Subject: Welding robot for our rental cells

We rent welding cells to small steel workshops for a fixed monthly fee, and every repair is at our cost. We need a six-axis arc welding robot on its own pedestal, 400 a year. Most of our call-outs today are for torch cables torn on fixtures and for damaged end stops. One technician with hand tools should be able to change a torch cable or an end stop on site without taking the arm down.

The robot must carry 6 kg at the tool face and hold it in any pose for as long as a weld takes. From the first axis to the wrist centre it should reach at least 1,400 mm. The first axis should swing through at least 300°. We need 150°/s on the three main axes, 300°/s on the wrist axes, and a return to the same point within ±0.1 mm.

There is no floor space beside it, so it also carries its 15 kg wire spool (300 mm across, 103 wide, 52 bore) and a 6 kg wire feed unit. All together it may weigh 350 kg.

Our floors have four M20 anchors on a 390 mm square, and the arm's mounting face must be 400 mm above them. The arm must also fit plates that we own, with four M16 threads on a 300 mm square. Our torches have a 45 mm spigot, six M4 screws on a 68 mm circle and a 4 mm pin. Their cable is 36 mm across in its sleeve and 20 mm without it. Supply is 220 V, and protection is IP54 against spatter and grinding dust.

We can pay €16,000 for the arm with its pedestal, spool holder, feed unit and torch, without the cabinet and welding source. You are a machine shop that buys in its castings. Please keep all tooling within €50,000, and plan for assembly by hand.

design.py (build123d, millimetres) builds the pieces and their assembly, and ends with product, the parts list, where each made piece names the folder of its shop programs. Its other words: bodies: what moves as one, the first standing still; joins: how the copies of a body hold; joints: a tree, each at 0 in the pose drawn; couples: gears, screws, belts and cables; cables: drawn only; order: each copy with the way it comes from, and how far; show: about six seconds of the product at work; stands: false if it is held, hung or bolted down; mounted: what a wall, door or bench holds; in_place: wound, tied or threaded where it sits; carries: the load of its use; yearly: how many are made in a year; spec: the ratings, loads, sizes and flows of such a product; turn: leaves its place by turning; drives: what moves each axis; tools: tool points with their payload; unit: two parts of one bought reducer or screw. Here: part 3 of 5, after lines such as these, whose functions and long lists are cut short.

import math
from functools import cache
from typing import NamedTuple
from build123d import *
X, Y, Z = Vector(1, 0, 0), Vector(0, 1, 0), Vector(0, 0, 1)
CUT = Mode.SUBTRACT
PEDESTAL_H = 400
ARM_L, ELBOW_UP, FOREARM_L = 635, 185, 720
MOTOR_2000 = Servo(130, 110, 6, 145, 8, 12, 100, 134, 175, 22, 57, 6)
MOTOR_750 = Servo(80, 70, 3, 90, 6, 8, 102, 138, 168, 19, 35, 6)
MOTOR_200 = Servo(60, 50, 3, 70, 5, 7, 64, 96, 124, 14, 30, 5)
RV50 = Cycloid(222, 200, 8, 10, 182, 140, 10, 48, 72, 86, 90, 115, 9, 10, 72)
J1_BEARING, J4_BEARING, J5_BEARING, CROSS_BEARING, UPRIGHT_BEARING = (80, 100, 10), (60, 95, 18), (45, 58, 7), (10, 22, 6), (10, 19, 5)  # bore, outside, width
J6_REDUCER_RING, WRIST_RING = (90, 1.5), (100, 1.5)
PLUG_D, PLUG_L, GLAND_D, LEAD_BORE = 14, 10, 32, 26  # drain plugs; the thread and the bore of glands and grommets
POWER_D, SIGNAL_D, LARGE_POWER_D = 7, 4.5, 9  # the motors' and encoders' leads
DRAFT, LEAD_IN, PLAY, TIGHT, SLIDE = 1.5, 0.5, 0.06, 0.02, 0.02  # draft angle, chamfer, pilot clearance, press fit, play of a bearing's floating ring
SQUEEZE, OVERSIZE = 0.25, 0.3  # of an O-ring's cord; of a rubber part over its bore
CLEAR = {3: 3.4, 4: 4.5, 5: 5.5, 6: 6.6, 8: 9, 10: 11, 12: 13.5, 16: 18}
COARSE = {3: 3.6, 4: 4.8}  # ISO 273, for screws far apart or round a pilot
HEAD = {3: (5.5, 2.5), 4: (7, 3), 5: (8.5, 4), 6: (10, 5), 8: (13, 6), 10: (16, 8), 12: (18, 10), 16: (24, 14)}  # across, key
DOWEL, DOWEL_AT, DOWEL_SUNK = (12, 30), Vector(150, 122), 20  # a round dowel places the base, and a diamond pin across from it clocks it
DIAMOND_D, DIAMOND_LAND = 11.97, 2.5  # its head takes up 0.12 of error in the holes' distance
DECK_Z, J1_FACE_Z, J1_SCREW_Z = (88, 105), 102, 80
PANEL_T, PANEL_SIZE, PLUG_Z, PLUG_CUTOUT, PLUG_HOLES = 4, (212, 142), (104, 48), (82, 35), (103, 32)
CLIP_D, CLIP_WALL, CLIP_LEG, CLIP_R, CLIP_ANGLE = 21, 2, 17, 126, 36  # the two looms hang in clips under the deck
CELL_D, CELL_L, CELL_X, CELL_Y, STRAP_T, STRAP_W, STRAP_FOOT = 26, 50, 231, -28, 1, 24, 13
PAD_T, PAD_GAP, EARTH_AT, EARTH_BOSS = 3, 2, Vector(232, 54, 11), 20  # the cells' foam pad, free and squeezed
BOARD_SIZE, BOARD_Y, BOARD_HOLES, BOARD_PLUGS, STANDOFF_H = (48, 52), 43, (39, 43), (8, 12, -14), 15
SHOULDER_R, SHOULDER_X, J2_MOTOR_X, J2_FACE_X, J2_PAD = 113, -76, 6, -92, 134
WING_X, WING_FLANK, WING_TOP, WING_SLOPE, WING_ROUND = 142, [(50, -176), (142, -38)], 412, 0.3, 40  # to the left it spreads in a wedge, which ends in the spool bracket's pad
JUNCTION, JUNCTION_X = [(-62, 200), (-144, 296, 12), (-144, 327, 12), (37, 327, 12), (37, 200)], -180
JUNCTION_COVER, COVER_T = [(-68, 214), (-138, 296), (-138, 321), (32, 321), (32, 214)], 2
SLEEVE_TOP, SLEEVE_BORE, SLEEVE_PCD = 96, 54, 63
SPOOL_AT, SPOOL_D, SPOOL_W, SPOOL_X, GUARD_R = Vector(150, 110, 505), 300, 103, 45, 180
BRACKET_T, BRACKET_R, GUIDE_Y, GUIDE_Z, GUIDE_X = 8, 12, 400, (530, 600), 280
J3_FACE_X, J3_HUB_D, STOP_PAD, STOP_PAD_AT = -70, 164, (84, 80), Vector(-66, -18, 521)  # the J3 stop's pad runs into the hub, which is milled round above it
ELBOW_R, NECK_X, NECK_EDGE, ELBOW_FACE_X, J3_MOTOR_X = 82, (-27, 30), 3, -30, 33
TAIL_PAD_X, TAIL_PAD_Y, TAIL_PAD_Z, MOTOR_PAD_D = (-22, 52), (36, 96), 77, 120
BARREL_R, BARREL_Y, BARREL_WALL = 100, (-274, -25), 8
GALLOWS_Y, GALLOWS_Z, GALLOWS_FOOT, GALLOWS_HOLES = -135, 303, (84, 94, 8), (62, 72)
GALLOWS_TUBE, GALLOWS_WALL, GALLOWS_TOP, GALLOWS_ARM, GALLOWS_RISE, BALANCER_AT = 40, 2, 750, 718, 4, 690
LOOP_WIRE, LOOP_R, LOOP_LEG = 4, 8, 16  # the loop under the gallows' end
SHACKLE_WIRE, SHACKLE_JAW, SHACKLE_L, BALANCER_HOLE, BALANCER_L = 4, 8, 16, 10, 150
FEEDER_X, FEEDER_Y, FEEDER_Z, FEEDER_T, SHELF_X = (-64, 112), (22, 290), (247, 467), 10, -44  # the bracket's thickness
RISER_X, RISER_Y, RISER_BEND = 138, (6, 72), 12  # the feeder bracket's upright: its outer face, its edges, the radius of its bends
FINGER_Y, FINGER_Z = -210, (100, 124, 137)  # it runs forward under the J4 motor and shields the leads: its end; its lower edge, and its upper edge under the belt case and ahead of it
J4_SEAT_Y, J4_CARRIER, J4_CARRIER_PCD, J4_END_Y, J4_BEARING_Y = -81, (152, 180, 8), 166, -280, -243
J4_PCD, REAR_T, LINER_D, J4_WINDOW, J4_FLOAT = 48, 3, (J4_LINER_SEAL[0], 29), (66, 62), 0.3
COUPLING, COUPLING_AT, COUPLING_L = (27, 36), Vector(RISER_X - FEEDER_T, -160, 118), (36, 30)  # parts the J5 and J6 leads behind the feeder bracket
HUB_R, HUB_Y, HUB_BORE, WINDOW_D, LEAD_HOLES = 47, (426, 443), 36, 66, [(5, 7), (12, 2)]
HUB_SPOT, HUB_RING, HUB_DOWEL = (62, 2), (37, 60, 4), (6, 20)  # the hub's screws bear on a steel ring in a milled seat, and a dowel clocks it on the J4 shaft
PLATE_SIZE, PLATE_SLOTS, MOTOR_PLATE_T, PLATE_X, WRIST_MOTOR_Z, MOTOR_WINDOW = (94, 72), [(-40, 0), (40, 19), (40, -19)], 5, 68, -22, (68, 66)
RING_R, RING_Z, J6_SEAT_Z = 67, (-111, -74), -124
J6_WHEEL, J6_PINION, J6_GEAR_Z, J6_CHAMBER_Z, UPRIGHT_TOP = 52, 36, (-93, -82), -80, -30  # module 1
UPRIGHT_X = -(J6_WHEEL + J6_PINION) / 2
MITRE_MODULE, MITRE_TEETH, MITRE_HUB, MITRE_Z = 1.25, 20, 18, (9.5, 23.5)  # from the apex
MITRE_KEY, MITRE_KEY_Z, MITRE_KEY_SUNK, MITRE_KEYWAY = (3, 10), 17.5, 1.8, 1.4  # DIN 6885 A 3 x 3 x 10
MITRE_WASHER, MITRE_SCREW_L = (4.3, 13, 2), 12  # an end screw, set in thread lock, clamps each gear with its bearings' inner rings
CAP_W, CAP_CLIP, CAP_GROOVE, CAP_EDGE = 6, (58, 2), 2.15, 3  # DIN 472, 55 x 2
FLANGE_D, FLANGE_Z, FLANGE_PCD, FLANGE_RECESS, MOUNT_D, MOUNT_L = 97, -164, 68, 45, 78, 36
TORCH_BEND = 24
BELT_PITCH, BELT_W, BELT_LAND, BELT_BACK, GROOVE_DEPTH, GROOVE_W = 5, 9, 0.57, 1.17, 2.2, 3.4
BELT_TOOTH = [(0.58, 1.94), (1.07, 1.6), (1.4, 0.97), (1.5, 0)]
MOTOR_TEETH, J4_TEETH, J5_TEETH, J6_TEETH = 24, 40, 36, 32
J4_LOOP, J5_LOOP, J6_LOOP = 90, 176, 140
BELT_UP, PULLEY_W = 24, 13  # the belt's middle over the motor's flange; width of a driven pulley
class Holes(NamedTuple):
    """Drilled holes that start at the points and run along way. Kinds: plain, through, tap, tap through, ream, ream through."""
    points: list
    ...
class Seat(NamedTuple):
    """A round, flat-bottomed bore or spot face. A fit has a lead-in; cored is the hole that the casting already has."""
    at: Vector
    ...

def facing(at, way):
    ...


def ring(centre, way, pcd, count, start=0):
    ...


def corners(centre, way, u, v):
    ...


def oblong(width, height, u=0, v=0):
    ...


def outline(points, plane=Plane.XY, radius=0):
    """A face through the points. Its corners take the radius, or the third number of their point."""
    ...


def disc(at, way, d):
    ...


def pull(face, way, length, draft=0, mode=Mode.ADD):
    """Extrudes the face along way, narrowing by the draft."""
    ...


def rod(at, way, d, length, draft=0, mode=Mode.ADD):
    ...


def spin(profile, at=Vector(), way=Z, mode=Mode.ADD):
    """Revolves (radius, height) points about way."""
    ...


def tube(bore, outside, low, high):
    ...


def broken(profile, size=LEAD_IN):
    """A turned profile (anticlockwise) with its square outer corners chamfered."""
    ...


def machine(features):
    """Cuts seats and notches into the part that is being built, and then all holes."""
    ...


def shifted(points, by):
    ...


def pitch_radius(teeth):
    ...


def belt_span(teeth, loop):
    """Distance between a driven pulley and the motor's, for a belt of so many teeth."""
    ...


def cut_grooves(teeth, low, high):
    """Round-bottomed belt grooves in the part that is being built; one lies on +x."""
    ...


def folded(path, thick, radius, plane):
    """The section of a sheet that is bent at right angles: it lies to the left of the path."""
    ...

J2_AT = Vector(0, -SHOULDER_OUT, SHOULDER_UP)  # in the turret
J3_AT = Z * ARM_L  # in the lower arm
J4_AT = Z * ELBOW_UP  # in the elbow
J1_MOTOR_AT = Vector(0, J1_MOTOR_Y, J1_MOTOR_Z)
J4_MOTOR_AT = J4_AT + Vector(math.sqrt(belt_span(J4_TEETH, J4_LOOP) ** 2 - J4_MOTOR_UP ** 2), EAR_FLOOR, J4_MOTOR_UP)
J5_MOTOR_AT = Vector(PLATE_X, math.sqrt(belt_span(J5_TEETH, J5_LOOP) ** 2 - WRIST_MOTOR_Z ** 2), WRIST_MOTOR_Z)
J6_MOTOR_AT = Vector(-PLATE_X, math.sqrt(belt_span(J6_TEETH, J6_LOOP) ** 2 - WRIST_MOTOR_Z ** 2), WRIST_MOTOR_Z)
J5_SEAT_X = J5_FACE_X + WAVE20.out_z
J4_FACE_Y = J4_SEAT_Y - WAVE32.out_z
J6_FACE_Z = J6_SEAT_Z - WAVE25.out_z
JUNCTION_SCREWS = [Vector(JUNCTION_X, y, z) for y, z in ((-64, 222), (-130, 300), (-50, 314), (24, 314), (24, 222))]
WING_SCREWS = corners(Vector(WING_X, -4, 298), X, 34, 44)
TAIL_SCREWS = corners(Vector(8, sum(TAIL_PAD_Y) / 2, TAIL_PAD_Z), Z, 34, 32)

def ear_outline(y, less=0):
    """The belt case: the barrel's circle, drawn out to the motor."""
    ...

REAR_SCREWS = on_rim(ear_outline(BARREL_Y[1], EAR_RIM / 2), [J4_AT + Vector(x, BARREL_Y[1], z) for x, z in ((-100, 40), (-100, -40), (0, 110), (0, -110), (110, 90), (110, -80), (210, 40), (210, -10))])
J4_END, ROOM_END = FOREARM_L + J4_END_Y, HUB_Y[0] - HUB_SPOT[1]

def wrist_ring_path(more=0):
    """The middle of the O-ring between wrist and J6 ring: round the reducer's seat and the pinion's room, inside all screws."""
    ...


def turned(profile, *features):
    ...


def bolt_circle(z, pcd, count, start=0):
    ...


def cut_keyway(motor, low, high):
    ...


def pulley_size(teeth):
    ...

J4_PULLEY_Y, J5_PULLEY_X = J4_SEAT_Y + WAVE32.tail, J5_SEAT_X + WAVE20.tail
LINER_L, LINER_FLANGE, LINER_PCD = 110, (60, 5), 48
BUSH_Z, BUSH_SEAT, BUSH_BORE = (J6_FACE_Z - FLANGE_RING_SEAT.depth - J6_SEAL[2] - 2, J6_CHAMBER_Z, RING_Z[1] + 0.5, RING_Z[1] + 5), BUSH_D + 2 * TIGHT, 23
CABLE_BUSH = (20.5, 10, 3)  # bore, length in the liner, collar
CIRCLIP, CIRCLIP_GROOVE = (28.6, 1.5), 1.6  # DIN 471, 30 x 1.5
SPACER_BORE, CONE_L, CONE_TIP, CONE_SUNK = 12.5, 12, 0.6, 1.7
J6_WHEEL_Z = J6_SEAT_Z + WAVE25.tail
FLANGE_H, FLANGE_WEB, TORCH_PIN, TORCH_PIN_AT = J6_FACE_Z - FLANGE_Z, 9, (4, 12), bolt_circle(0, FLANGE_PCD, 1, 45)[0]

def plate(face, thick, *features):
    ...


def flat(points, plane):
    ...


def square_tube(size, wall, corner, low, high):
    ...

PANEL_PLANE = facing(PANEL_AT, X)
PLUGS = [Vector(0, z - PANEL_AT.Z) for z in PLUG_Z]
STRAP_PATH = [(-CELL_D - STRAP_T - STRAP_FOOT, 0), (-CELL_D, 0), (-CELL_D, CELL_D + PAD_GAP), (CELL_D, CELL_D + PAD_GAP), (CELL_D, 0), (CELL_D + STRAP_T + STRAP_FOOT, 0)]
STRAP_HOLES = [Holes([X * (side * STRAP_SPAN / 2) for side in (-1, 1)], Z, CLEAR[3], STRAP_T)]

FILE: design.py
def make_battery_clamp():
    with BuildPart() as strap:
        pull(folded(STRAP_PATH, STRAP_T, STRAP_T, Plane.XZ.offset(-STRAP_W / 2)), -Y, STRAP_W)
        machine(STRAP_HOLES)
    return strap.part


BOARD_T = 1.6


def make_battery_board():
    return plate(outline(oblong(*BOARD_SIZE)), BOARD_T, Holes(corners(Vector(), Z, *BOARD_HOLES), Z, 3.2, BOARD_T))


JUNCTION_PLANE = Plane.YZ.offset(JUNCTION_X - COVER_T)


def make_turret_cover():
    return plate(outline(JUNCTION_COVER, radius=8), COVER_T, Holes(flat(JUNCTION_SCREWS, JUNCTION_PLANE), Z, CLEAR[5], COVER_T))


REAR_PLANE = Plane.XZ.offset(-BARREL_Y[1] - REAR_T)
REAR_HOLES = [Holes(flat(REAR_SCREWS, REAR_PLANE), Z, COARSE[4], REAR_T), Holes([Y * ELBOW_UP], Z, LINER_D[0] + 0.4, REAR_T), Holes(ring(Y * ELBOW_UP, Z, LINER_PCD, 4, 45), Z, 3, REAR_T, "tap through")]


def make_rear_plate():
    return plate(REAR_PLANE.to_local_coords(ear_outline(BARREL_Y[1] + REAR_T)), REAR_T, *REAR_HOLES)


MOTOR_PLATE_HOLES = [Holes([Vector()], Z, MOTOR_200.pilot + 0.3, MOTOR_PLATE_T), Holes(bolt_circle(0, MOTOR_200.pcd, 4, 45), Z, 5, MOTOR_PLATE_T, "tap through")]


def make_motor_plate():
    """It slides 1.5 mm each way to tension the belt."""
    with BuildPart() as slide:
        pull(outline(oblong(*PLATE_SIZE), radius=6), Z, MOTOR_PLATE_T)
        for u, v in PLATE_SLOTS:
            pull(outline(oblong(CLEAR[4] + 3, CLEAR[4], u, v), radius=CLEAR[4] / 2), Z, MOTOR_PLATE_T, mode=CUT)
        machine(MOTOR_PLATE_HOLES)
    return slide.part


COUPLING_SCREWS = [COUPLING_AT + Vector(0, COUPLING_L[0] / 2, side * (COUPLING[1] / 2 - 4.5)) for side in (-1, 1)]
COUPLING_THREADS = Holes(COUPLING_SCREWS, X, 4, FEEDER_T, "tap through")
FEEDER_SCREWS = corners(Vector(-4, 195, FEEDER_Z[0] - FEEDER_T), Z, 52, 130)
FEEDER_HOLES = [Holes(TAIL_SCREWS, Z, CLEAR[8], FEEDER_T), Holes(FEEDER_SCREWS, Z, CLEAR[6], FEEDER_T), COUPLING_THREADS]
BEND_X = RISER_X - FEEDER_T - RISER_BEND  # where the bends end
FEEDER_PATH = [(TAIL_PAD_X[0], TAIL_PAD_Z), (RISER_X, TAIL_PAD_Z), (RISER_X, FEEDER_Z[0]), (SHELF_X, FEEDER_Z[0])]
FEEDER_FOOT = [(BEND_X, RISER_Y[0]), (BEND_X, RISER_Y[1]), (100, RISER_Y[1], 30), (64, TAIL_PAD_Y[1], 30), (TAIL_PAD_X[0], TAIL_PAD_Y[1], 6), (TAIL_PAD_X[0], TAIL_PAD_Y[0], 6), (56, TAIL_PAD_Y[0], 30), (100, RISER_Y[0], 30)]
FEEDER_SHELF = [(BEND_X, RISER_Y[0]), (BEND_X, RISER_Y[1]), (104, RISER_Y[1], 12), (40, 276, 12), (SHELF_X, 276, 12), (SHELF_X, 112, 12), (30, 112, 20), (66, RISER_Y[0], 30)]  # it leaves the foot's screws open from above
FEEDER_FINGER = [(RISER_Y[0], FINGER_Z[0]), (FINGER_Y, FINGER_Z[0], 8), (FINGER_Y, FINGER_Z[1] - 4, 8), (-170, FINGER_Z[2], 20), (-94, FINGER_Z[2], 10), (-82, FINGER_Z[1], 10), (-12, FINGER_Z[1], 10), (RISER_Y[0], 170)]


def make_feeder_bracket():
    with BuildPart() as bracket:
        pull(folded(FEEDER_PATH, FEEDER_T, RISER_BEND, Plane.XZ.offset(-RISER_Y[0])), Y, RISER_Y[1] - RISER_Y[0])
        split(bisect_by=Plane.YZ.offset(BEND_X))
        pull(outline(FEEDER_FOOT, Plane.XY.offset(TAIL_PAD_Z)), Z, FEEDER_T)
        pull(outline(FEEDER_SHELF, Plane.XY.offset(FEEDER_Z[0])), -Z, FEEDER_T)
        pull(outline(FEEDER_FINGER, Plane.YZ.offset(RISER_X)), -X, FEEDER_T)
        machine(FEEDER_HOLES)
    return bracket.part


SPINDLE_SCREWS = ring(SPOOL_AT - X * BRACKET_T, X, 56, 3, 90)
SPOOL_ARM = [(-34, 262, 8), (30, 262, 8), (42, 340, 60), (170, 478, 60), (300, GUIDE_Z[0], 200), (GUIDE_Y + BRACKET_T, GUIDE_Z[0]), (GUIDE_Y + BRACKET_T, GUIDE_Z[1]), (290, GUIDE_Z[1], 200), (70, 548, 40), (-34, 340, 60)]
GUIDE_AT = Vector(SPOOL_AT.X + SPOOL_X + SPOOL_W / 2, GUIDE_Y, sum(GUIDE_Z) / 2)
BRACKET_PATH, GUIDE_HOLE = [(SPOOL_AT.X, -40), (SPOOL_AT.X, GUIDE_Y), (GUIDE_X, GUIDE_Y)], Holes([GUIDE_AT], Y, 12, BRACKET_T, "tap through")


def make_spool_bracket():
    with BuildPart() as bracket:
        pull(folded(BRACKET_PATH, BRACKET_T, BRACKET_R, Plane.XY.offset(250)), Z, 360)
        pull(outline(SPOOL_ARM, Plane.YZ.offset(WING_X - 5)), X, 200, mode=Mode.INTERSECT)
        machine([Holes(WING_SCREWS + SPINDLE_SCREWS, X, CLEAR[10], BRACKET_T), GUIDE_HOLE])
    return bracket.part


POST_L, MITRE_CUT, GALLOWS_CORNER = GALLOWS_TOP - GALLOWS_TUBE / 2 - GALLOWS_Z - GALLOWS_FOOT[2], 45 - GALLOWS_RISE / 2, 4
POST_VENT = Holes([Vector(8, -GALLOWS_TUBE / 2, POST_L + 8)], Y, 5, GALLOWS_WALL)


def make_gallows_foot():
    return plate(outline(oblong(*GALLOWS_FOOT[:2]), radius=6), GALLOWS_FOOT[2], Holes(corners(Vector(), Z, *GALLOWS_HOLES), Z, CLEAR[8], GALLOWS_FOOT[2]))


def make_gallows_post():
    with BuildPart() as post:
        square_tube(GALLOWS_TUBE, GALLOWS_WALL, GALLOWS_CORNER, 0, POST_L + GALLOWS_TUBE)
        split(bisect_by=Plane(Z * POST_L, z_dir=Z.rotate(Axis.X, -MITRE_CUT)), keep=Keep.BOTTOM)
        machine([POST_VENT])
    return post.part


def make_gallows_arm():
    with BuildPart() as arm:
        square_tube(GALLOWS_TUBE, GALLOWS_WALL, GALLOWS_CORNER, -GALLOWS_TUBE, GALLOWS_ARM)
        split(bisect_by=Plane(Vector(), z_dir=Z.rotate(Axis.X, MITRE_CUT)), keep=Keep.TOP)
    return arm.part


def bow(wire, radius, leg, at=Vector()):
    """A U of round wire in the xz plane, in the part that is being built. Its legs run from the level of its centre by leg."""
    way = Z * math.copysign(1, leg)
    revolve(disc(at + X * radius, Z, wire), Axis(at, way.cross(X)), 180)
    for side in (-1, 1):
        rod(at + X * (side * radius), way, wire, abs(leg))


def make_gallows_loop():
    with BuildPart() as loop:
        bow(LOOP_WIRE, LOOP_R, LOOP_LEG, -Z * LOOP_LEG)
    return loop.part


# ---------------------------------------------------------------- bought units, drawn to their outside sizes

def hexagon(across, z):
    return outline([(p.X, p.Y) for p in ring(Vector(), Z, across / math.cos(math.pi / 6), 6)], Plane.XY.offset(z))


@cache
def make_screw(d, length):
    across, key = HEAD[d]
    with BuildPart() as screw:
        spin([(0, -length), (0.4 * d, -length), (d / 2, 0.1 * d - length), (d / 2, 0), (across / 2, 0), (across / 2, 0.9 * d), (across / 2 - 0.1 * d, d), (0, d)])
        pull(hexagon(key, d), -Z, 0.55 * d, mode=CUT)
    return screw.part


def make_set_screw():
    with BuildPart() as screw:
        spin([(0, -4), (1.55, -4), (2, -3.55), (2, 0), (0, 0)])
        pull(hexagon(2, 0), -Z, 1.6, mode=CUT)
    return screw.part


def make_mitre_screw():
    with BuildPart() as screw:
        spin([(0, -MITRE_SCREW_L), (1.6, -MITRE_SCREW_L), (2, 0.4 - MITRE_SCREW_L), (2, 0), (3.8, 0), (3.8, 0.4), (2.6, 2.2, 2), (0, 2.2)])
        pull(hexagon(2.5, 2.2), -Z, 1.4, mode=CUT)
    return screw.part


def make_mitre_key():
    width, length = MITRE_KEY
    with BuildPart() as key:
        with BuildSketch():
            SlotOverall(length, width)
        extrude(amount=width)
        chamfer(key.faces().sort_by(Axis.Z)[0].edges() + key.faces().sort_by(Axis.Z)[-1].edges(), 0.2)
    return key.part


def make_cone_screw():
    with BuildPart() as screw:
        spin([(0, -CONE_L), (CONE_TIP, -CONE_L), (2.5, 2.5 - CONE_TIP - CONE_L), (2.5, 0), (0, 0)])
        pull(hexagon(2.5, 0), -Z, 3, mode=CUT)
    return screw.part


def make_dowel(d, length):
    return turned(broken([(0, 0), (d / 2, 0), (d / 2, length), (0, length)], d / 10))


def make_diamond_pin():
    """Its two lands lie on y."""
    (d, length), land = DOWEL, DIAMOND_LAND / 2
    with BuildPart() as pin:
        spin([(0, DOWEL_SUNK), (DIAMOND_D / 2, DOWEL_SUNK), (DIAMOND_D / 2, length - 3), (DIAMOND_D / 2 - 1, length), (0, length)])
        pull(outline([(0.4 * d, 0), (land, d / 2), (-land, d / 2), (-0.4 * d, 0), (-land, -d / 2), (land, -d / 2)]), Z, length, mode=Mode.INTERSECT)
        spin([(0, 0), (d / 2 - 0.5, 0), (d / 2, 2), (d / 2, DOWEL_SUNK), (0, DOWEL_SUNK)])
    return pin.part


def make_cap_circlip():
    groove, thick = CAP_CLIP
    with BuildPart() as clip:
        rod(Vector(), Z, groove, thick)
        rod(-Y, Z, groove - 8, thick, mode=CUT)
        pull(outline(oblong(24, 6, 0, 6 - groove / 2), radius=2), Z, thick)
        pull(outline(oblong(12, groove, 0, -groove / 2)), Z, thick, mode=CUT)
        machine([Holes([Vector(x, 5.5 - groove / 2) for x in (-9, 9)], Z, 2.5, thick)])
    return clip.part


def make_circlip():
    groove, thick = CIRCLIP
    with BuildPart() as clip:
        rod(Y * 0.7, Z, groove + 5.6, thick)
        pull(outline(oblong(12.2, 7, 0, -groove / 2 - 1), radius=1), Z, thick)
        rod(Vector(), Z, groove, thick, mode=CUT)
        pull(outline(oblong(4.2, groove, 0, -groove / 2)), Z, thick, mode=CUT)
        machine([Holes([Vector(x, -groove / 2 - 2.3) for x in (-4.1, 4.1)], Z, 2, thick)])
    return clip.part


def make_nut(d, across, height):
    return plate(hexagon(across, 0), height, Holes([Vector()], Z, d, height))


def make_ring(bore, outside, width):
    return turned(tube(bore, outside, 0, width))


def make_bearing(size, outer):
    bore, outside, width = size
    land, groove = ((bore + part * (outside - bore)) / 2 for part in (0.32, 0.7))
    race = [(land, 0), (land, width / 4), (groove, width / 4), (groove, 3 * width / 4), (land, 3 * width / 4), (land, width)]
    rim, lead = (outside / 2, -0.3) if outer else (bore / 2, 0.3)
    return turned([*race, (rim + lead, width), (rim, width - 0.3), (rim, 0.3), (rim + lead, 0)])


def make_lip_seal(bore, outside, width):
    """Drawn free: its rim is larger than its bore, and its lip smaller than its shaft."""
    rim, wall = (outside + OVERSIZE) / 2, min(2, (outside - bore) / 7.5)
    return turned([(outside / 2 - wall, 0), (rim, 0), (rim, width), (bore / 2 + wall, width), (bore / 2 - OVERSIZE, 0.3 * width), (bore / 2 + wall / 2, 0.2 * width), (bore / 2 + 2 * wall, width - wall), (outside / 2 - wall, width - wall)])


def make_cap(d, width):
    """Drawn free: it is pressed into a bore of d."""
    rim = d / 2 + 1.5 * OVERSIZE
    return turned([(0, 0), (rim, 0), (rim, width - 1), (d / 2 - 0.5, width), (d / 2 - 2, width), (d / 2 - 2, 2), (0, 2)])


def make_window_cap():
    """Its head and its lip grip the cast wall between them."""
    r = WINDOW_D / 2
    return turned([(0, -2), (r + 3, -2), (r + 3, 0), (r + OVERSIZE, 0), (r + OVERSIZE, 9.5), (r + 1.5, 9.5), (r - 1, 14), (r - 3, 14), (r - 3, 1), (0, 1)])


def make_o_ring(bore, cord):
    """Drawn free, in the middle of its counterbore."""
    with BuildPart() as seal:
        with Locations(Z * (1 - SQUEEZE) * cord / 2):
            Torus((bore + cord) / 2, cord / 2)
    return seal.part


def make_wrist_o_ring():
    """Drawn with its free cord, as it lies in its groove."""
    cord = WRIST_RING[1]
    path = Pos(0, 0, (1 - SQUEEZE) * cord / 2) * wrist_ring_path()
    with BuildPart() as seal:
        sweep(Face(Wire.make_circle(cord / 2, Plane(path @ 0, z_dir=path % 0))), path)
    return seal.part


def servo_section(m, z, less=0):
    """Square, with its corners cut back for the flange's screws."""
    half, notch = m.frame / 2 - less, m.pcd / 2 / math.sqrt(2) - HEAD[m.screw][0] / 2 - 1
    quarter = [(half, notch - 3), (half - 3, notch), (notch, notch, HEAD[m.screw][0] / 2), (notch, half - 3), (notch - 3, half)]
    return outline([(*tuple(Vector(*p[:2]).rotate(Axis.Z, 90 * k))[:2], *p[2:]) for k in range(4) for p in quarter], Plane.XY.offset(z))


PLUG_PLACES, PLUG_HEIGHTS = (-72, -154), (104, 70)  # of a large motor: power and encoder


def servo_socket(m, z, foot, height, d):
    """A socket on +y with its angled plug, which points along -x."""
    pull(outline(oblong(d + 14, d + 14, 0, z), Plane.XZ.offset(-foot), 4), Y, m.frame / 2 + 20 - foot)
    rod(Vector(0, m.frame / 2 + 20, z), Y, d, height - 20)
    rod(Vector(0, m.frame / 2 + 26, z), Y, d + 5, 14)
    with Locations(Vector(0, m.frame / 2 + height, z)):
        Sphere(d / 2 + 1)
    rod(Vector(0, m.frame / 2 + height, z), -X, d - 3, 42)


FLAT_PLUGS, FLAT_PLUG = ((-7, -70), (7, -150)), (13, 22, 11)  # of the J3 motor: the places of the power plug and the encoder's; wide, long, high


def flat_plug(m, kind):
    """A keyed plug on +y, whose lead leaves toward the flange."""
    pull(outline(oblong(*FLAT_PLUG[:2], *FLAT_PLUGS[kind]), Plane.XZ.offset(2 - m.frame / 2), 2), Y, FLAT_PLUG[2] + 2)


def make_servo_stator(m):
    with BuildPart() as stator:
        pull(outline(oblong(m.frame, m.frame), radius=m.frame / 12), -Z, m.flange)
        rod(Vector(), Z, m.pilot, m.pilot_h)
        pull(servo_section(m, -m.flange), -Z, m.stator - m.flange)
        for k in range(4):  # cooling flutes
            for v in (-0.2, 0.2):
                add(pull(outline(oblong(3, m.frame / 22, m.frame / 2, v * m.frame), Plane.XY.offset(-m.flange - 4)), -Z, m.stator - m.flange - 8, mode=Mode.PRIVATE).rotate(Axis.Z, 90 * k), mode=CUT)
        spin([(0, m.pilot_h), (m.shaft / 2 + 2.05, m.pilot_h), (m.shaft / 2 + 2.05, -m.flange - 4), (0.26 * m.frame, -m.flange - 4), (0.26 * m.frame, 8 - m.stator), (m.shaft / 2 + 0.05, 8 - m.stator), (m.shaft / 2 + 0.05, -m.stator), (0, -m.stator)], mode=CUT)
        machine([Holes(bolt_circle(0, m.pcd, 4, 45), -Z, CLEAR[m.screw], m.flange)])
        if m is MOTOR_2000:
            servo_socket(m, PLUG_PLACES[0], m.frame / 2 - 4, PLUG_HEIGHTS[0], 30)
        if m is MOTOR_750:
            flat_plug(m, 0)
    return stator.part


def make_servo_brake(m):
    with BuildPart() as brake:
        pull(servo_section(m, -m.stator, 0.5), -Z, m.brake - m.stator)
        rod(-Z * m.stator, -Z, m.shaft + 0.1, m.brake - m.stator, mode=CUT)
    return brake.part


def make_servo_encoder(m):
    radius = 0.39 * m.frame
    with BuildPart() as encoder:
        spin([(0, -m.length), (radius - 1, -m.length, 0.06 * m.frame), (radius, -m.brake), (5, -m.brake), (5, -m.brake - 12), (0, -m.brake - 12)])
        if m is MOTOR_2000:
            servo_socket(m, PLUG_PLACES[1], radius - 12, PLUG_HEIGHTS[1], 24)
        else:  # the keyed plug of its leads
            pull(outline(oblong(18, 16, 0, -m.brake - 10), Plane.XZ.offset(4 - radius), 2), Y, m.frame / 2 - radius + 4)
    return encoder.part


def make_j3_encoder(m=MOTOR_750):
    """Its cap keeps the motor's full section."""
    with BuildPart() as encoder:
        pull(outline(oblong(m.frame, m.frame), Plane.XY.offset(-m.brake)), -Z, m.length - m.brake)
        chamfer(encoder.edges().filter_by(Axis.Z), 18)
        fillet(encoder.edges().filter_by(Axis.Z), 10)
        fillet(encoder.edges().group_by(Axis.Z)[0], 4)
        machine([Holes(bolt_circle(-m.brake, m.pcd, 4, 45), -Z, HEAD[m.screw][0] + 2, m.length - m.brake)])  # flutes, through which the flange's screws go in
        rod(-Z * m.brake, -Z, 10, 12, mode=CUT)
        flat_plug(m, 1)
    return encoder.part


def make_servo_rotor(m):
    r = m.shaft / 2
    with BuildPart() as rotor:
        spin([(0, -m.brake - 10), (4, -m.brake - 10), (4, 1 - m.brake), (r, 1 - m.brake), (r, 8.1 - m.stator), (0.25 * m.frame, 8.1 - m.stator), (0.25 * m.frame, -m.flange - 4.1), (r + 2, -m.flange - 4.1), (r + 2, 8), (r, 8),
              (r, m.shaft_length - 0.5), (r - 0.5, m.shaft_length), (0, m.shaft_length)])
        pull(outline(oblong(4, m.key, r + 0.2), Plane.XY.offset(12)), Z, m.shaft_length - 15)
        machine([shaft_thread(m)])
    return rotor.part


def shaft_thread(m):
    return Holes([Z * m.shaft_length], -Z, 5 if m.frame == 60 else 6, 14, "tap")


def output_threads(u):
    return Holes(bolt_circle(0, u.out_pcd, u.out_count), Z, u.out_screw, 2 * u.out_screw, "tap")


O_RING, RV_SEAL = 2.5, (7, 8)  # cord; the main seal's height and width


def make_cycloid_case(u):
    out, pilot, groove = u.output / 2 + 0.05, u.pilot / 2, u.seat_z + 5
    return turned([(out + RV_SEAL[0], u.nose_z), (pilot, u.nose_z), (pilot, u.flange_z), (u.flange / 2, u.flange_z), (u.flange / 2, u.seat_z), (pilot, u.seat_z), (pilot, groove - 1.7), (pilot - 2, groove - 1.7), (pilot - 2, groove + 1.7),
                   (pilot, groove + 1.7), (pilot, u.pilot_z - 1), (pilot - 1, u.pilot_z), (out, u.pilot_z), (out, u.seat_z), (out + 3, u.seat_z), (out + 3, u.flange_z + 4), (out, u.flange_z + 4), (out, u.nose_z + RV_SEAL[1]), (out + RV_SEAL[0], u.nose_z + RV_SEAL[1])],
                  Holes(bolt_circle(u.flange_z, u.pcd, u.count, 22.5), Z, CLEAR[u.screw], u.seat_z - u.flange_z))


def make_cycloid_output(u):
    out = u.output / 2
    return turned([(u.bore / 2, 0), (out - 0.5, 0), (out, 0.5), (out, u.flange_z + 4.05), (out + 3, u.flange_z + 4.05), (out + 3, u.seat_z - 0.05), (out, u.seat_z - 0.05), (out, u.length), (u.bore / 2, u.length),
                   *([(u.bore / 2, 46), (u.bore / 2 + 2, 46), (u.bore / 2 + 2, 34), (u.bore / 2, 34)] if u is RV50 else [])], output_threads(u))


def make_cycloid_seal(u):
    return turned(tube(u.output, u.output + 0.1 + 2 * RV_SEAL[0], u.nose_z, u.nose_z + RV_SEAL[1]))


def make_cycloid_o_ring(u):
    with BuildPart() as seal:
        with Locations(Z * (u.seat_z + 5)):
            Torus(u.pilot / 2 - 2 + O_RING / 2, O_RING / 2)
    return seal.part


SLEEVE_THREADS = Holes(bolt_circle(SLEEVE_TOP, SLEEVE_PCD, 6), -Z, 5, 12, "tap")


def make_cycloid_sleeve():
    r = RV50.bore / 2 - 0.05
    return turned([(SLEEVE_BORE / 2, 20), (r, 20), (r, 34.05), (r + 2, 34.05), (r + 2, 45.95), (r, 45.95), (r, SLEEVE_TOP - LEAD_IN), (r - LEAD_IN, SLEEVE_TOP), (SLEEVE_BORE / 2, SLEEVE_TOP)], SLEEVE_THREADS)


INPUT_WEB = 12


def make_input_gear(u, m):
    """Its z is the motor's. It is keyed to the shaft and drawn against its shoulder by one screw."""
    end = m.shaft_length + 1
    with BuildPart() as gear:
        spin([((m.shaft + TIGHT) / 2, 8), (u.bore / 2 - 0.05, 8), (u.bore / 2 - 0.05, end + 36), (6, end + 36), (6, end + INPUT_WEB), (CLEAR[6] / 2, end + INPUT_WEB), (CLEAR[6] / 2, end), ((m.shaft + TIGHT) / 2, end)])
        cut_keyway(m, 8, end)
    return gear.part


def wave_threads(u):
    return Holes(bolt_circle(u.out_z, u.out_pcd, u.out_count), -Z, u.out_screw, 2 * u.out_screw, "tap"), Holes(bolt_circle(-u.tail, u.in_pcd, 6), Z, u.in_screw, 2 * u.in_screw, "tap")


def make_wave_housing(u):
    return turned([(u.input / 2 + 0.05, -u.depth), (u.body / 2 - 0.5, -u.depth), (u.body / 2, 0.5 - u.depth), (u.body / 2, 0), (u.flange / 2, 0), (u.flange / 2, u.thick), (u.body / 2, u.thick), (u.body / 2, u.out_z - 2),
                   (u.output / 2 + 0.05, u.out_z - 2), (u.output / 2 + 0.05, 8), (u.output / 2 + 2.05, 8), (u.output / 2 + 2.05, 2), (u.input / 2 + 0.05, 2)], Holes(bolt_circle(0, u.pcd, 12), Z, u.screw + 0.5, u.thick))


def make_wave_output(u):
    return turned([(u.shaft / 2 + 0.05, 2.05), (u.output / 2 + 2, 2.05), (u.output / 2 + 2, 7.95), (u.output / 2, 7.95), (u.output / 2, u.out_z - 0.3), (u.output / 2 - 0.3, u.out_z), (u.shaft / 2 + 0.05, u.out_z)], wave_threads(u)[0])


def make_wave_input(u):
    return turned([(u.bore / 2, -u.tail), (u.input / 2 - 0.3, -u.tail), (u.input / 2, 0.3 - u.tail), (u.input / 2, 1.95), (u.shaft / 2, 1.95), (u.shaft / 2, u.out_z - 1), (u.bore / 2, u.out_z - 1)], wave_threads(u)[1])


PULLEY_END = BELT_UP + 6.5


def make_motor_pulley():
    """Its z is the motor's; the hub butts against the shaft's shoulder."""
    flange, size = pulley_size(MOTOR_TEETH) / 2 + 2.5, pulley_size(MOTOR_TEETH) / 2
    with BuildPart() as pulley:
        spin([(7.01, 8), (13, 8), (13, BELT_UP - 6.5), (flange, BELT_UP - 6.5), (flange, BELT_UP - 5.5), (size, BELT_UP - 5.5), (size, BELT_UP + 5.5), (flange, BELT_UP + 5.5), (flange, PULLEY_END), (7.01, PULLEY_END)])
        cut_grooves(MOTOR_TEETH, BELT_UP - 5.5, BELT_UP + 5.5)
        cut_keyway(MOTOR_200, 8, PULLEY_END)
        machine([PULLEY_THREAD])
    return pulley.part


PULLEY_THREAD = Holes([Vector(0, 13, 13)], -Y, 4, 7, "tap through")


def belt_layout(teeth, loop, slope):
    """The driven pulley is at the origin, the motor's on +x, which is turned by slope in the product.
    Gives the point at s along the belt and h outside its pitch line, where its runs end, the place of its first tooth, and the turn of the motor's pulley."""
    r1, r2, span = pitch_radius(teeth), pitch_radius(MOTOR_TEETH), belt_span(teeth, loop)
    lean = math.asin((r1 - r2) / span)
    run, wrap = span * math.cos(lean), r2 * (math.pi - 2 * lean)

    def at(s, h):
        if s < run:
            return Vector(s, r1 + h).rotate(Axis.Z, -math.degrees(lean))
        if s < run + wrap:
            return X * span + Vector(0, r2 + h).rotate(Axis.Z, -math.degrees(lean + (s - run) / r2))
        if s < 2 * run + wrap:
            return Vector(2 * run + wrap - s, -r1 - h).rotate(Axis.Z, math.degrees(lean))
        return Vector(0, -r1 - h).rotate(Axis.Z, math.degrees(lean - (s - 2 * run - wrap) / r1))

    first = (math.radians(90 + slope) - lean) * r1 % BELT_PITCH
    return at, (0, run, run + wrap, 2 * run + wrap), first, slope + 90 - math.degrees(lean + (first - run) % BELT_PITCH / r2)


def make_belt(teeth, loop, slope):
    at, (a, b, c, d), first, _ = belt_layout(teeth, loop, slope)
    tooth = [(-u, depth) for u, depth in BELT_TOOTH[::-1]] + BELT_TOOTH
    inside = [at((first + k * BELT_PITCH + u) % (loop * BELT_PITCH), 0.02 - BELT_LAND - depth) for k in range(loop) for u, depth in tooth]
    back = [at(s, BELT_BACK) for s in (a, b, (b + c) / 2, c, d, (d + loop * BELT_PITCH) / 2)]
    outer = Wire([Edge.make_line(*back[:2]), Edge.make_three_point_arc(*back[1:4]), Edge.make_line(*back[3:5]), Edge.make_three_point_arc(*back[4:], back[0])])
    with BuildPart() as belt:
        extrude(Face(outer, [Wire.make_polygon(inside)]).moved(Pos(0, 0, -BELT_W / 2)), amount=BELT_W, dir=Z)
    return belt.part


def make_mitre_gear():
    """The apex is at the origin; one tooth lies on +x."""
    cone, m = MITRE_MODULE * MITRE_TEETH / math.sqrt(2), MITRE_MODULE
    on_back = lambda h, across=0, f=1: (Vector(1, 0, 1).normalized() * cone + Vector(1, 0, -1).normalized() * h + Y * across) * f
    flank, toe = [(-1.6 * m, 0.95 * m), (-0.6 * m, 0.9 * m), (0, 0.76 * m), (0.5 * m, 0.56 * m), (0.95 * m, 0.32 * m)], 0.7
    heel, tip = on_back(-1.25 * m), on_back(-1.25 * m, f=toe)
    with BuildPart() as gear:
        spin([(5.01, MITRE_Z[0]), (tip.X, MITRE_Z[0]), (heel.X, heel.Z), (heel.X - 1.4, heel.Z + 1.4), (MITRE_HUB / 2, heel.Z + 1.4), (MITRE_HUB / 2, MITRE_Z[1] - 0.5), (MITRE_HUB / 2 - 0.5, MITRE_Z[1]), (5.01, MITRE_Z[1])])
        ends = [Wire.make_polygon([on_back(h, -w, f) for h, w in flank] + [on_back(h, w, f) for h, w in flank[::-1]]) for f in (0.995, toe + 0.005)]
        tooth = Solid.make_loft(ends, ruled=True)
        add([tooth.rotate(Axis.Z, 360 * k / MITRE_TEETH) for k in range(MITRE_TEETH)])
        pull(outline(oblong(2 * MITRE_KEYWAY, MITRE_KEY[0], CROSS_BEARING[0] / 2)), Z, MITRE_Z[1], mode=CUT)
    return gear.part


def make_buffer(width, height, thick):
    with BuildPart() as buffer:
        pull(outline(oblong(width, height), radius=2), Z, thick)
        chamfer(buffer.edges().group_by(Axis.Z)[-1], 1)
    return buffer.part


def make_grease_nipple():
    with BuildPart() as nipple:
        spin([(0, -6), (3, -6), (3, 1), (2.2, 4), (2.2, 6), (3.2, 8, 1), (2, 10.5), (0, 10.5)])
        pull(hexagon(7, 0.5), Z, 3)
    return nipple.part


def make_screw_plug(d, length):
    with BuildPart() as plug:
        spin(broken([(0, -length), (d / 2, -length), (d / 2, 0), (0, 0)]))
        pull(hexagon(d / 2, 0), -Z, length / 2, mode=CUT)
    return plug.part


GLAND_L, CONDUIT_D = 30, 36


def make_conduit_gland():
    with BuildPart() as gland:
        spin([(LEAD_BORE / 2, -10), (GLAND_D / 2, -10), (GLAND_D / 2, 0), (22, 0), (22, GLAND_L, 2), (CONDUIT_D / 2 + 0.2, GLAND_L), (CONDUIT_D / 2 + 0.2, 12), (LEAD_BORE / 2, 12)])
        add(plate(hexagon(44.2, 0), 9, Holes([Vector()], Z, 40, 9)))
    return gland.part


def make_cable_bush():
    """One in each end keeps the torch cable off the J6 liner's steel"""
    bore, length, collar = CABLE_BUSH
    return turned([(bore / 2, -length), (BUSH_BORE / 2, -length), (BUSH_BORE / 2 + OVERSIZE, 1 - length), (BUSH_BORE / 2 + OVERSIZE, 0), (BUSH_BORE / 2 + 1.5, 0), (BUSH_BORE / 2 + 1.5, collar, 0.5), (bore / 2, collar, 2)])


def make_grommet():
    r = GLAND_D / 2
    return turned([(LEAD_BORE / 2, -10), (r + OVERSIZE, -10), (r + OVERSIZE, 0), (r + 3, 0), (r + 2, 3), (LEAD_BORE / 2, 3)])


def make_lead_seal():
    """Drawn free. It is slit to each hole; the forearm's hub squeezes its rib, so that it shuts the bore and grips the four wrist leads."""
    r, length, proud = HUB_BORE / 2, J4_END - HUB_Y[0] + HUB_RING[2] - 1, 1.5
    return turned([(0, -length), (r - 0.5, -length), (r + proud, 3 - length), (r + proud, 6 - length), (r + OVERSIZE, 7 - length), (r + OVERSIZE, 0), (r + 0.9, 0), (r + 0.9, 3), (0, 3)],
                  *[Holes([Vector(side * x, z, 3) for side in (-1, 1)], -Z, d, length + 3) for (x, z), d in zip(LEAD_HOLES, (POWER_D, SIGNAL_D))])


def make_loom_clip():
    """The loom runs along x; the screw stands on -y."""
    r = CLIP_D / 2 + CLIP_WALL
    with BuildPart() as clip:
        rod(Vector(-6, 0, r), X, 2 * r, 12)
        pull(outline([(-6, 0), (-6, -CLIP_LEG - 6, 5), (6, -CLIP_LEG - 6, 5), (6, 0)]), Z, CLIP_WALL)
        rod(Vector(-6, 0, r), X, CLIP_D, 12, mode=CUT)
        machine([Holes([-Y * CLIP_LEG], Z, 5.3, CLIP_WALL)])
    return clip.part


def make_lead_socket():
    """It lies against x = 0, and the leads run along y."""
    with BuildPart() as socket:
        pull(outline(oblong(*COUPLING, -COUPLING[0] / 2), Plane.XZ, 3), Y, COUPLING_L[0])
        machine([Holes(shifted(COUPLING_SCREWS, -COUPLING_AT), -X, CLEAR[4], COUPLING[0])])
    return socket.part


def make_lead_plug():
    with BuildPart() as plug:
        pull(outline(oblong(COUPLING[0] - 2, COUPLING[1] - 10, -COUPLING[0] / 2), Plane.XZ.offset(-COUPLING_L[0]), 5), Y, COUPLING_L[1], 2)
        pull(outline(oblong(12, 6, -COUPLING[0] / 2, COUPLING[1] / 2 - 4), Plane.XZ.offset(-COUPLING_L[0]), 1), Y, 14)  # the latch
    return plug.part


def make_wire_guide():
    return turned([(2.5, -12), (6, -12), (6, 0), (12, 0), (12, 8), (8, 10), (8, 30), (2.5, 30)])


SOCKET_H, HOOD_H = 28, 50


def make_connector_socket():
    with BuildPart() as socket:
        pull(outline(oblong(113, 43), radius=4), Z, 4)
        pull(outline(oblong(93, 43), radius=5), Z, SOCKET_H)
        pull(outline(oblong(PLUG_CUTOUT[0] - 4, PLUG_CUTOUT[1] - 2), radius=2), -Z, 10)
        for side in (-1, 1):  # the locking levers
            pull(outline([(side * 44, 14), (side * 47, 10), (side * 60, 22), (side * 62, 38), (side * 58, 38), (side * 55, 26)], Plane.XZ.offset(-10)), -Y, 20)
        machine([Holes(corners(Vector(), Z, *PLUG_HOLES), Z, CLEAR[4], 4)])
    return socket.part


def make_connector_hood():
    with BuildPart() as hood:
        pull(outline(oblong(93, 43), Plane.XY.offset(SOCKET_H), 5), Z, HOOD_H, 2)
        fillet(hood.edges().group_by(Axis.Z)[-1], 3)
        rod(Vector(-42, 0, SOCKET_H + 30), -X, 24, 26)
    return hood.part

def make_cell():
    return turned(broken([(0, 0), (CELL_D / 2, 0), (CELL_D / 2, CELL_L), (0, CELL_L)], 1))


def make_cell_pad():
    return plate(outline(oblong(STRAP_W, 2 * CELL_D - 2)), PAD_T)


LUG_T, LUG_L = 1, 16


def make_earth_lug():
    with BuildPart() as lug:
        pull(outline([(5, -5, 5), (5, 5, 5), (-6, 5, 2), (-9, 2), (-9, -2), (-6, -5, 2)]), Z, LUG_T)
        rod(Vector(-8, 0, 2.8), -X, 5, LUG_L - 8)
        machine([Holes([Vector()], Z, 5.3, LUG_T)])
    return lug.part


def make_standoff():
    return make_nut(3, 5.5, STANDOFF_H)


SPINDLE_THREADS = Holes(bolt_circle(0, 56, 3, 90), Z, 10, 25, "tap")
SPOOL_END, GUARD_Z, HUB_Z, WIRE_R = SPOOL_X + SPOOL_W, SPOOL_X - 12, SPOOL_X - 6, SPOOL_D / 2 - 8
DRIVE_PIN_AT, OUTLET_ANGLE, OUTLET_W = Vector(44.5, 0, SPOOL_X), 30, 76  # the pin of a D300 spool; the wire's way out of the guard, from a full coil to an empty one


def make_spool_spindle():
    return turned([(0, 0), (40, 0), (40, 22), (36, 26), (36, GUARD_Z), (30, GUARD_Z), (30, GUARD_Z + 3), (36, GUARD_Z + 3), (36, HUB_Z), (12, HUB_Z), (12, SPOOL_END - 20), (18, SPOOL_END - 20), (18, SPOOL_END - 10), (0, SPOOL_END - 10)], SPINDLE_THREADS)


def make_spool_hub():
    with BuildPart() as hub:
        spin([(12.05, HUB_Z), (52, HUB_Z), (52, SPOOL_X), (25.75, SPOOL_X), (25.75, SPOOL_END - 1), (24, SPOOL_END - 1), (24, SPOOL_END + 20, 2), (0, SPOOL_END + 20), (0, SPOOL_END - 9), (18.5, SPOOL_END - 9), (18.5, SPOOL_END - 20), (12.05, SPOOL_END - 20)])
        rod(DRIVE_PIN_AT, Z, 9, 14)
    return hub.part


def make_spool_nut():
    with BuildPart() as nut:
        spin([(24, SPOOL_END), (42, SPOOL_END), (42, SPOOL_END + 4), (36, SPOOL_END + 6), (35, SPOOL_END + 18, 2), (24, SPOOL_END + 18)])
        for p in bolt_circle(SPOOL_END + 6, 78, 8):
            rod(p, Z, 14, 14, mode=CUT)
    return nut.part


def make_spool_guard():
    outlet = Plane(Z * (SPOOL_X + SPOOL_W / 2), Z, X.rotate(Axis.Z, OUTLET_ANGLE))
    with BuildPart() as guard:
        spin([(30, GUARD_Z), (GUARD_R - 4, GUARD_Z, 14), (GUARD_R, SPOOL_END + 10), (GUARD_R - 3, SPOOL_END + 10), (GUARD_R - 7, GUARD_Z + 3, 11), (30, GUARD_Z + 3)])
        pull(outline(oblong(SPOOL_W - 8, OUTLET_W), outlet, 8), outlet.z_dir, GUARD_R + 5, mode=CUT)
    return guard.part


def make_spool():
    r = SPOOL_D / 2
    with BuildPart() as spool:
        spin([(26, SPOOL_X), (r, SPOOL_X), (r, SPOOL_X + 6), (82, SPOOL_X + 6), (82, SPOOL_END - 6), (r, SPOOL_END - 6), (r, SPOOL_END), (r - 3, SPOOL_END), (r - 3, SPOOL_END - 3), (80, SPOOL_END - 3), (80, SPOOL_END), (77, SPOOL_END),
              (77, SPOOL_END - 40), (32, SPOOL_END - 40), (32, SPOOL_END), (26, SPOOL_END)])
        rib = pull(outline(oblong(r - 80, 2.5, (r + 78) / 2), Plane.XY.offset(SPOOL_END - 3)), Z, 3, mode=Mode.PRIVATE)
        add([rib.rotate(Axis.Z, 10 * k) for k in range(36)])
        rod(DRIVE_PIN_AT, Z, 11, 20, mode=CUT)
    return spool.part


def make_wire_coil():
    return turned(tube(164, 2 * WIRE_R, SPOOL_X + 6, SPOOL_END - 6))


FEEDER_LID_X, FEEDER_WIRE = 40, Vector(62, 0, 350)
FEEDER_LINES = [Vector(-10, FEEDER_Y[0], 400), Vector(-26, FEEDER_Y[0], 386)]  # the fittings of its control and gas lines
FEEDER_THREADS = Holes(shifted(FEEDER_SCREWS, Z * FEEDER_T), Z, 6, 9, "tap")
FEEDER_WINDOW = [(FEEDER_Y[0] + 40, 410), (FEEDER_Y[1] - 40, 410), (FEEDER_Y[1] - 40, 310), (FEEDER_Y[1] - 70, 278), (FEEDER_Y[0] + 70, 278), (FEEDER_Y[0] + 40, 310)]


def feeder_box(low, high, less):
    (left, right), (bottom, top) = FEEDER_X, FEEDER_Z
    section = [(left + less, bottom + 9 * less), (right - less, bottom + 9 * less, 0), (right - less, top - 30 - less), (right - 24 - less, top - less), (left + 24 + less, top - less), (left + less, top - 30 - less)]
    box = pull(outline(section, Plane.XZ.offset(-FEEDER_Y[0] - less), 3), Y, FEEDER_Y[1] - FEEDER_Y[0] - 2 * less, mode=Mode.PRIVATE)
    return box & pull(outline(oblong(high - low, 400, (low + high) / 2, 150), Plane.XY.offset(bottom - 5)), Z, 300, mode=Mode.PRIVATE)


def make_feeder_case():
    with BuildPart() as case:
        add(feeder_box(FEEDER_X[0] - 5, FEEDER_LID_X, 0))
        add(feeder_box(FEEDER_X[0] - 5, FEEDER_LID_X - 2, 1.6), mode=CUT)
        for z in (268, 288, 384, 404):  # louvres
            for y in (-76, 0, 76):
                at = Plane.XZ.offset(-sum(FEEDER_Y) / 2 - y - 27)
                pull(outline([(FEEDER_X[0] + 1, z), (FEEDER_X[0] - 6, z), (FEEDER_X[0] - 5, z + 5), (FEEDER_X[0] + 1, z + 11)], at), -Y, 54)
                pull(outline([(FEEDER_X[0] + 3, z - 3), (FEEDER_X[0] - 4.5, z - 3), (FEEDER_X[0] - 4, z + 3), (FEEDER_X[0] + 3, z + 7)], at.offset(2)), -Y, 50, mode=CUT)
        pull(outline(oblong(80, 80, sum(FEEDER_Y) / 2, FEEDER_WIRE.Z), Plane.YZ.offset(FEEDER_LID_X - 2), 14), -X, 60)  # the gear motor
        rod(Vector(0, sum(FEEDER_Y) / 2, FEEDER_WIRE.Z + 40), -Y, 64, 120)
        for y in (FEEDER_Y[0] + 24, FEEDER_Y[1] - 64):  # the lid's hinges
            pull(outline(oblong(36, 40, FEEDER_LID_X, y + 20), Plane.XY.offset(FEEDER_Z[1]), 2), Z, 2)
            rod(Vector(FEEDER_LID_X, y, FEEDER_Z[1] + 4), Y, 7, 40)
        for x in (-44, 14):  # the front panel's screws
            spin([(0, 0), (4.5, 0), (4.5, 3, 2), (0, 3)], Vector(x, FEEDER_Y[0], 424), -Y)
        for p in FEEDER_LINES:
            rod(p, -Y, 12, 10)
        machine([FEEDER_THREADS])
    return case.part


def make_feeder_lid():
    with BuildPart() as lid:
        add(feeder_box(FEEDER_LID_X, FEEDER_X[1] + 5, 0))
        add(feeder_box(FEEDER_LID_X - 5, FEEDER_X[1] + 5, 1.6), mode=CUT)
        chamfer(lid.edges().filter_by(Axis.Y).group_by(Axis.Z)[0].sort_by(Axis.X)[-1], 12)
        pull(outline(FEEDER_WINDOW, Plane.YZ.offset(FEEDER_X[1] - 4), 8), X, 8, mode=CUT)
        rod(FEEDER_WIRE + Y * (FEEDER_Y[0] - 5), Y, 30, 10, mode=CUT)
        rod(FEEDER_WIRE + Y * (FEEDER_Y[1] - 5), Y, 14, 10, mode=CUT)
    return lid.part


def make_feeder_window():
    with BuildPart() as window:
        pull(outline(FEEDER_WINDOW, Plane.YZ.offset(FEEDER_X[1] - 2.5), 8), X, 2)
    return window.part


def make_feeder_latch():
    with BuildPart() as latch:
        pull(outline(oblong(18, 44), radius=3), Z, 4)
        pull(outline(oblong(12, 18, 0, -8), Plane.XY.offset(4), 2), Z, 4)
    return latch.part


def make_feeder_drive():
    """Feed plate with four rolls and two pressure levers, the torch socket and the wire inlet."""
    middle = FEEDER_WIRE + Y * (sum(FEEDER_Y) / 2)
    with BuildPart() as drive:
        pull(outline(oblong(170, 110, middle.Y, middle.Z), Plane.YZ.offset(FEEDER_LID_X), 14), X, 12)
        for p in corners(middle - X * 10, X, 64, 39):
            rod(p, X, 38, 20)
            rod(p, X, 16, 30)
        for side in (-1, 1):
            rod(middle + Vector(-4, side * 66, 0), Z, 18, 66)
        rod(FEEDER_WIRE + Y * (FEEDER_Y[0] - 5), Y, 30, 60)
        rod(FEEDER_WIRE + Y * FEEDER_Y[0], -Y, 46, 36)
        rod(FEEDER_WIRE + Y * (FEEDER_Y[1] + 16), -Y, 14, 84)
        pull(outline(oblong(24, 20, FEEDER_Y[1] - 58, middle.Z), Plane.YZ.offset(FEEDER_LID_X)), X, 24)
    return drive.part


# The shackle's origin is the middle of its pin, which lies along x.
SHACKLE_R, SHACKLE_W = (SHACKLE_JAW + SHACKLE_WIRE) / 2, SHACKLE_JAW + 2 * SHACKLE_WIRE + 0.4
SHACKLE_THREAD = Holes([X * (SHACKLE_W / 2 - 2)], X, SHACKLE_WIRE, 9, "tap")


def make_shackle():
    leg = SHACKLE_L + (SHACKLE_WIRE - SHACKLE_JAW) / 2
    with BuildPart() as shackle:
        bow(SHACKLE_WIRE, SHACKLE_R, 3 - leg, Z * leg)
        for side in (-1, 1):
            rod(X * (side * (SHACKLE_JAW / 2 - 0.2)), X * side, 2 * SHACKLE_WIRE, SHACKLE_WIRE + 0.4)
        machine([Holes([-X * SHACKLE_W / 2], X, SHACKLE_WIRE + 0.2, SHACKLE_W)])
    return shackle.part


def make_shackle_pin():
    """A bolt with a lock nut, so that the balancer's swinging can't unscrew it"""
    head = -X * SHACKLE_W / 2
    with BuildPart() as pin:
        rod(head, X, SHACKLE_WIRE, SHACKLE_W + SHACKLE_THREAD.depth - 2)
        pull(facing(head, -X) * hexagon(7, 0), -X, 2.8)
    return pin.part


def make_balancer():
    """Its origin is the middle of its eye. The spring's drum stands out behind."""
    hub = -Z * 62
    with BuildPart() as balancer:
        for way in (Y, -Y):  # two shells, with a seam between them
            with BuildPart(mode=Mode.PRIVATE) as shell:
                pull(outline([(-55, -18, 40), (55, -18, 40), (19, 2 - BALANCER_L, 7), (-19, 2 - BALANCER_L, 7)], Plane.XZ), way, 11)
                fillet(shell.edges().filter_by(lambda e: abs(e.center().Y) > 10), 4)
            add(shell.part)
        pull(outline([(-16, 12, 10), (16, 12, 10), (50, -56, 46), (21, -BALANCER_L, 8), (-21, -BALANCER_L, 8), (-50, -56, 46)], Plane.XZ.offset(-1.5)), -Y, 3)
        pull(outline([(-46, -25, 33), (46, -25, 33), (18, -125, 4), (-18, -125, 4)], Plane.XZ.offset(11)), -Y, 1)
        spin([(0, -17), (7, -17, 2), (7, 0), (36, 0), (36, 24, 5), (7, 24), (7, 27), (0, 27)], hub, Y)
        for x in (-8, 8):  # the rope guide's screws
            spin([(0, 10), (3, 10), (3, 13, 1.5), (0, 13)], Vector(x, 0, 15 - BALANCER_L), -Y)
        rod(-Y * 5, Y, BALANCER_HOLE, 10, mode=CUT)
    return balancer.part


ROPE_D, ROPE_HOOK, BUNDLE_D, TIE_D = 2, (3, 8, 22), 30, 3  # hook: wire, radius, straight


def make_rope_stop():
    return turned([(ROPE_D / 2, -10), (7, -10, 5), (7, 10, 5), (ROPE_D / 2, 10)])


def make_rope_hook():
    """Its origin is the inside of its lower bend."""
    wire, radius, straight = ROPE_HOOK
    low = Z * (radius - wire / 2)
    with BuildPart() as hook:
        bow(wire, radius, straight / 2, low)
        bow(wire, radius, -straight / 2, low + Z * straight)
        rod(low + Z * (straight + radius), Z, 2 * ROPE_D, 12)
    return hook.part


# The torch's z runs from the tool flange toward the work.
HOLDER_Z, CLAMP_Z, CLAMP_R, STAY_ANGLE = 78, (100, 138), 23, 225


def make_collision_mount():
    """A stay runs down its side to the torch's clamp."""
    stay = Plane.XZ.rotated((0, 0, STAY_ANGLE)).offset(-10)
    with BuildPart() as mount:
        spin([(12, -3), (FLANGE_RECESS / 2 - 0.02, -3), (FLANGE_RECESS / 2 - 0.02, 0), (MOUNT_D / 2, 0), (MOUNT_D / 2, MOUNT_L, 2), (12, MOUNT_L)])
        pull(outline([(27, MOUNT_L), (35, MOUNT_L), (35, CLAMP_Z[1] - 4, 4), (CLAMP_R, CLAMP_Z[1] - 4), (CLAMP_R, CLAMP_Z[0]), (27, CLAMP_Z[0] - 4)], stay), stay.z_dir, 20)
        machine([Holes(bolt_circle(0, FLANGE_PCD, 6, 15), Z, CLEAR[4], MOUNT_L), Holes([TORCH_PIN_AT], Z, TORCH_PIN[0] - TIGHT, TORCH_PIN[1] / 2, "through"), Seat(Vector(0, MOUNT_D / 2, 21), -Y, 5, 2)])
    return mount.part


def make_torch_holder():
    return turned([(12, MOUNT_L), (20, MOUNT_L), (20, MOUNT_L + 8), (23, MOUNT_L + 10), (23, MOUNT_L + 24), (19, MOUNT_L + 26), (19, HOLDER_Z, 2), (12, HOLDER_Z)])


def make_torch_coupling():
    """The brass nut of the power cable."""
    with BuildPart() as nut:
        pull(hexagon(30, HOLDER_Z), Z, CLAMP_Z[0] - HOLDER_Z)
        spin(broken(tube(24, 34, HOLDER_Z, CLAMP_Z[0]), 1.5), mode=Mode.INTERSECT)
    return nut.part


def make_torch_body():
    low, high = CLAMP_Z
    ribs = [(r, z + dz) for z in (206, 216) for r, dz in ((18, 0), (18, 3), (21, 3), (21, 10))]
    with BuildPart() as body:
        spin([(0, low), (CLAMP_R, low, 1), (CLAMP_R, high, 1), (17, high), (17, 156), (20, 158), (20, 206), *ribs, (0, 226)])
        for way in (X, (Y - X).normalized()):  # the clamp's screws
            for z in (low + 10, high - 10):
                at = Plane(way * (CLAMP_R - 1) + Z * z, z_dir=way).location
                add(at * make_screw(5, 8))
    return body.part


def make_torch_nut():
    with BuildPart() as nut:
        pull(hexagon(34, 226), Z, 22)
        rod(Z * 248, Z, 30, 28)
    return nut.part


NECK_START, NECK_R, NECK_STRAIGHT, NOZZLE_L = 276, 120, 40, 84
NECK_END = Pos(0, 0, NECK_START + NECK_STRAIGHT) * Pos(0, -NECK_R, 0) * Rot(TORCH_BEND, 0, 0) * Pos(0, NECK_R, 24)


def make_torch_neck():
    with BuildPart() as neck:
        rod(Z * NECK_START, Z, 22, NECK_STRAIGHT)
        revolve(disc(Z * (NECK_START + NECK_STRAIGHT), Z, 22), Axis((0, -NECK_R, NECK_START + NECK_STRAIGHT), X), TORCH_BEND)
        rod(NECK_END.position, -NECK_END.z_axis.direction, 22, 24)
    return neck.part


def make_torch_nozzle():
    return turned([(0, 0), (13, 0), (13, 10), (12, 10), (12, 11.5), (13, 11.5), (13, NOZZLE_L - 22), (10, NOZZLE_L), (8, NOZZLE_L), (10, NOZZLE_L - 24), (4, NOZZLE_L - 24), (3, NOZZLE_L - 2), (0.6, NOZZLE_L), (0.6, NOZZLE_L + 12), (0, NOZZLE_L + 12)])


# ---------------------------------------------------------------- where everything stands

BASE = Pos(0, 0, PEDESTAL_H)
ARM = BASE * Pos(J2_AT)
ELBOW = ARM * Pos(J3_AT)
WRIST = ELBOW * Pos(0, -FOREARM_L, ELBOW_UP)


def place(link, at, way, turn=0):
    return link * facing(at, way).location * Rot(0, 0, turn)


def spot(link, point):
    return (link * Pos(Vector(point))).position


def belt_drive(link, driven_at, motor_at, way, teeth, loop):
    """The belt's place and sizes, the motor plate's place, and the rotor's."""
    toward = facing(driven_at, way).to_local_coords(motor_at)
    sizes = (teeth, loop, math.degrees(math.atan2(toward.Y, toward.X)))
    return place(link, driven_at + way * (toward.Z + BELT_UP), way, sizes[2]), sizes, place(link, motor_at, way), place(link, motor_at, way, belt_layout(*sizes)[3])


J1_UNIT, J1_MOTOR, J1_ROTOR = place(BASE, Z * J1_FACE_Z, Z), place(BASE, J1_MOTOR_AT, -Z, 180), place(BASE, J1_MOTOR_AT, -Z)
J2_UNIT, J2_MOTOR = place(ARM, X * J2_FACE_X, X), place(ARM, X * J2_MOTOR_X, -X, 180)
J3_UNIT, J3_MOTOR = place(ELBOW, X * J3_FACE_X, X), place(ELBOW, X * J3_MOTOR_X, -X, 90)
J4_UNIT, J5_UNIT, J6_UNIT = place(ELBOW, J4_AT + Y * J4_SEAT_Y, -Y), place(WRIST, X * J5_SEAT_X, -X), place(WRIST, Z * J6_SEAT_Z, -Z)
J4_BELT, J4_BELT_SIZES, J4_MOTOR, J4_ROTOR = belt_drive(ELBOW, J4_AT, J4_MOTOR_AT, Y, J4_TEETH, J4_LOOP)
J5_BELT, J5_BELT_SIZES, J5_MOTOR, J5_ROTOR = belt_drive(WRIST, Vector(), J5_MOTOR_AT, X, J5_TEETH, J5_LOOP)
J6_BELT, J6_BELT_SIZES, J6_PLATE, J6_ROTOR = belt_drive(WRIST, Vector(), J6_MOTOR_AT, -X, J6_TEETH, J6_LOOP)
J6_MOTOR = J6_PLATE * Rot(0, 0, 180)
J4_WHEEL, J5_WHEEL = place(ELBOW, J4_AT + Y * J4_PULLEY_Y, Y), place(WRIST, X * J5_PULLEY_X, X)
J4_SHAFT = place(ELBOW, J4_AT + Y * J4_FACE_Y, -Y)
UPRIGHT_TURN = 180 + 180 / MITRE_TEETH
J6_GEAR_TURN = (180 + (UPRIGHT_TURN % (360 / J6_PINION) - 360 / J6_PINION) * J6_PINION) / J6_WHEEL
CROSS, UPRIGHT, J6_WHEEL_AT = place(WRIST, X * UPRIGHT_X, -X), place(WRIST, X * UPRIGHT_X, -Z, UPRIGHT_TURN), place(WRIST, Z * J6_WHEEL_Z, Z, J6_GEAR_TURN)
FLANGE, TORCH = place(WRIST, Z * J6_FACE_Z, -Z), place(WRIST, Z * FLANGE_Z, -Z)
SPOOL = place(BASE, SPOOL_AT, X)
PANEL = BASE * PANEL_PLANE.location
SOCKETS = [PANEL * Pos(p + Z * PANEL_T) for p in PLUGS]
LINER = place(ELBOW, J4_AT + Y * (BARREL_Y[1] + REAR_T), -Y)
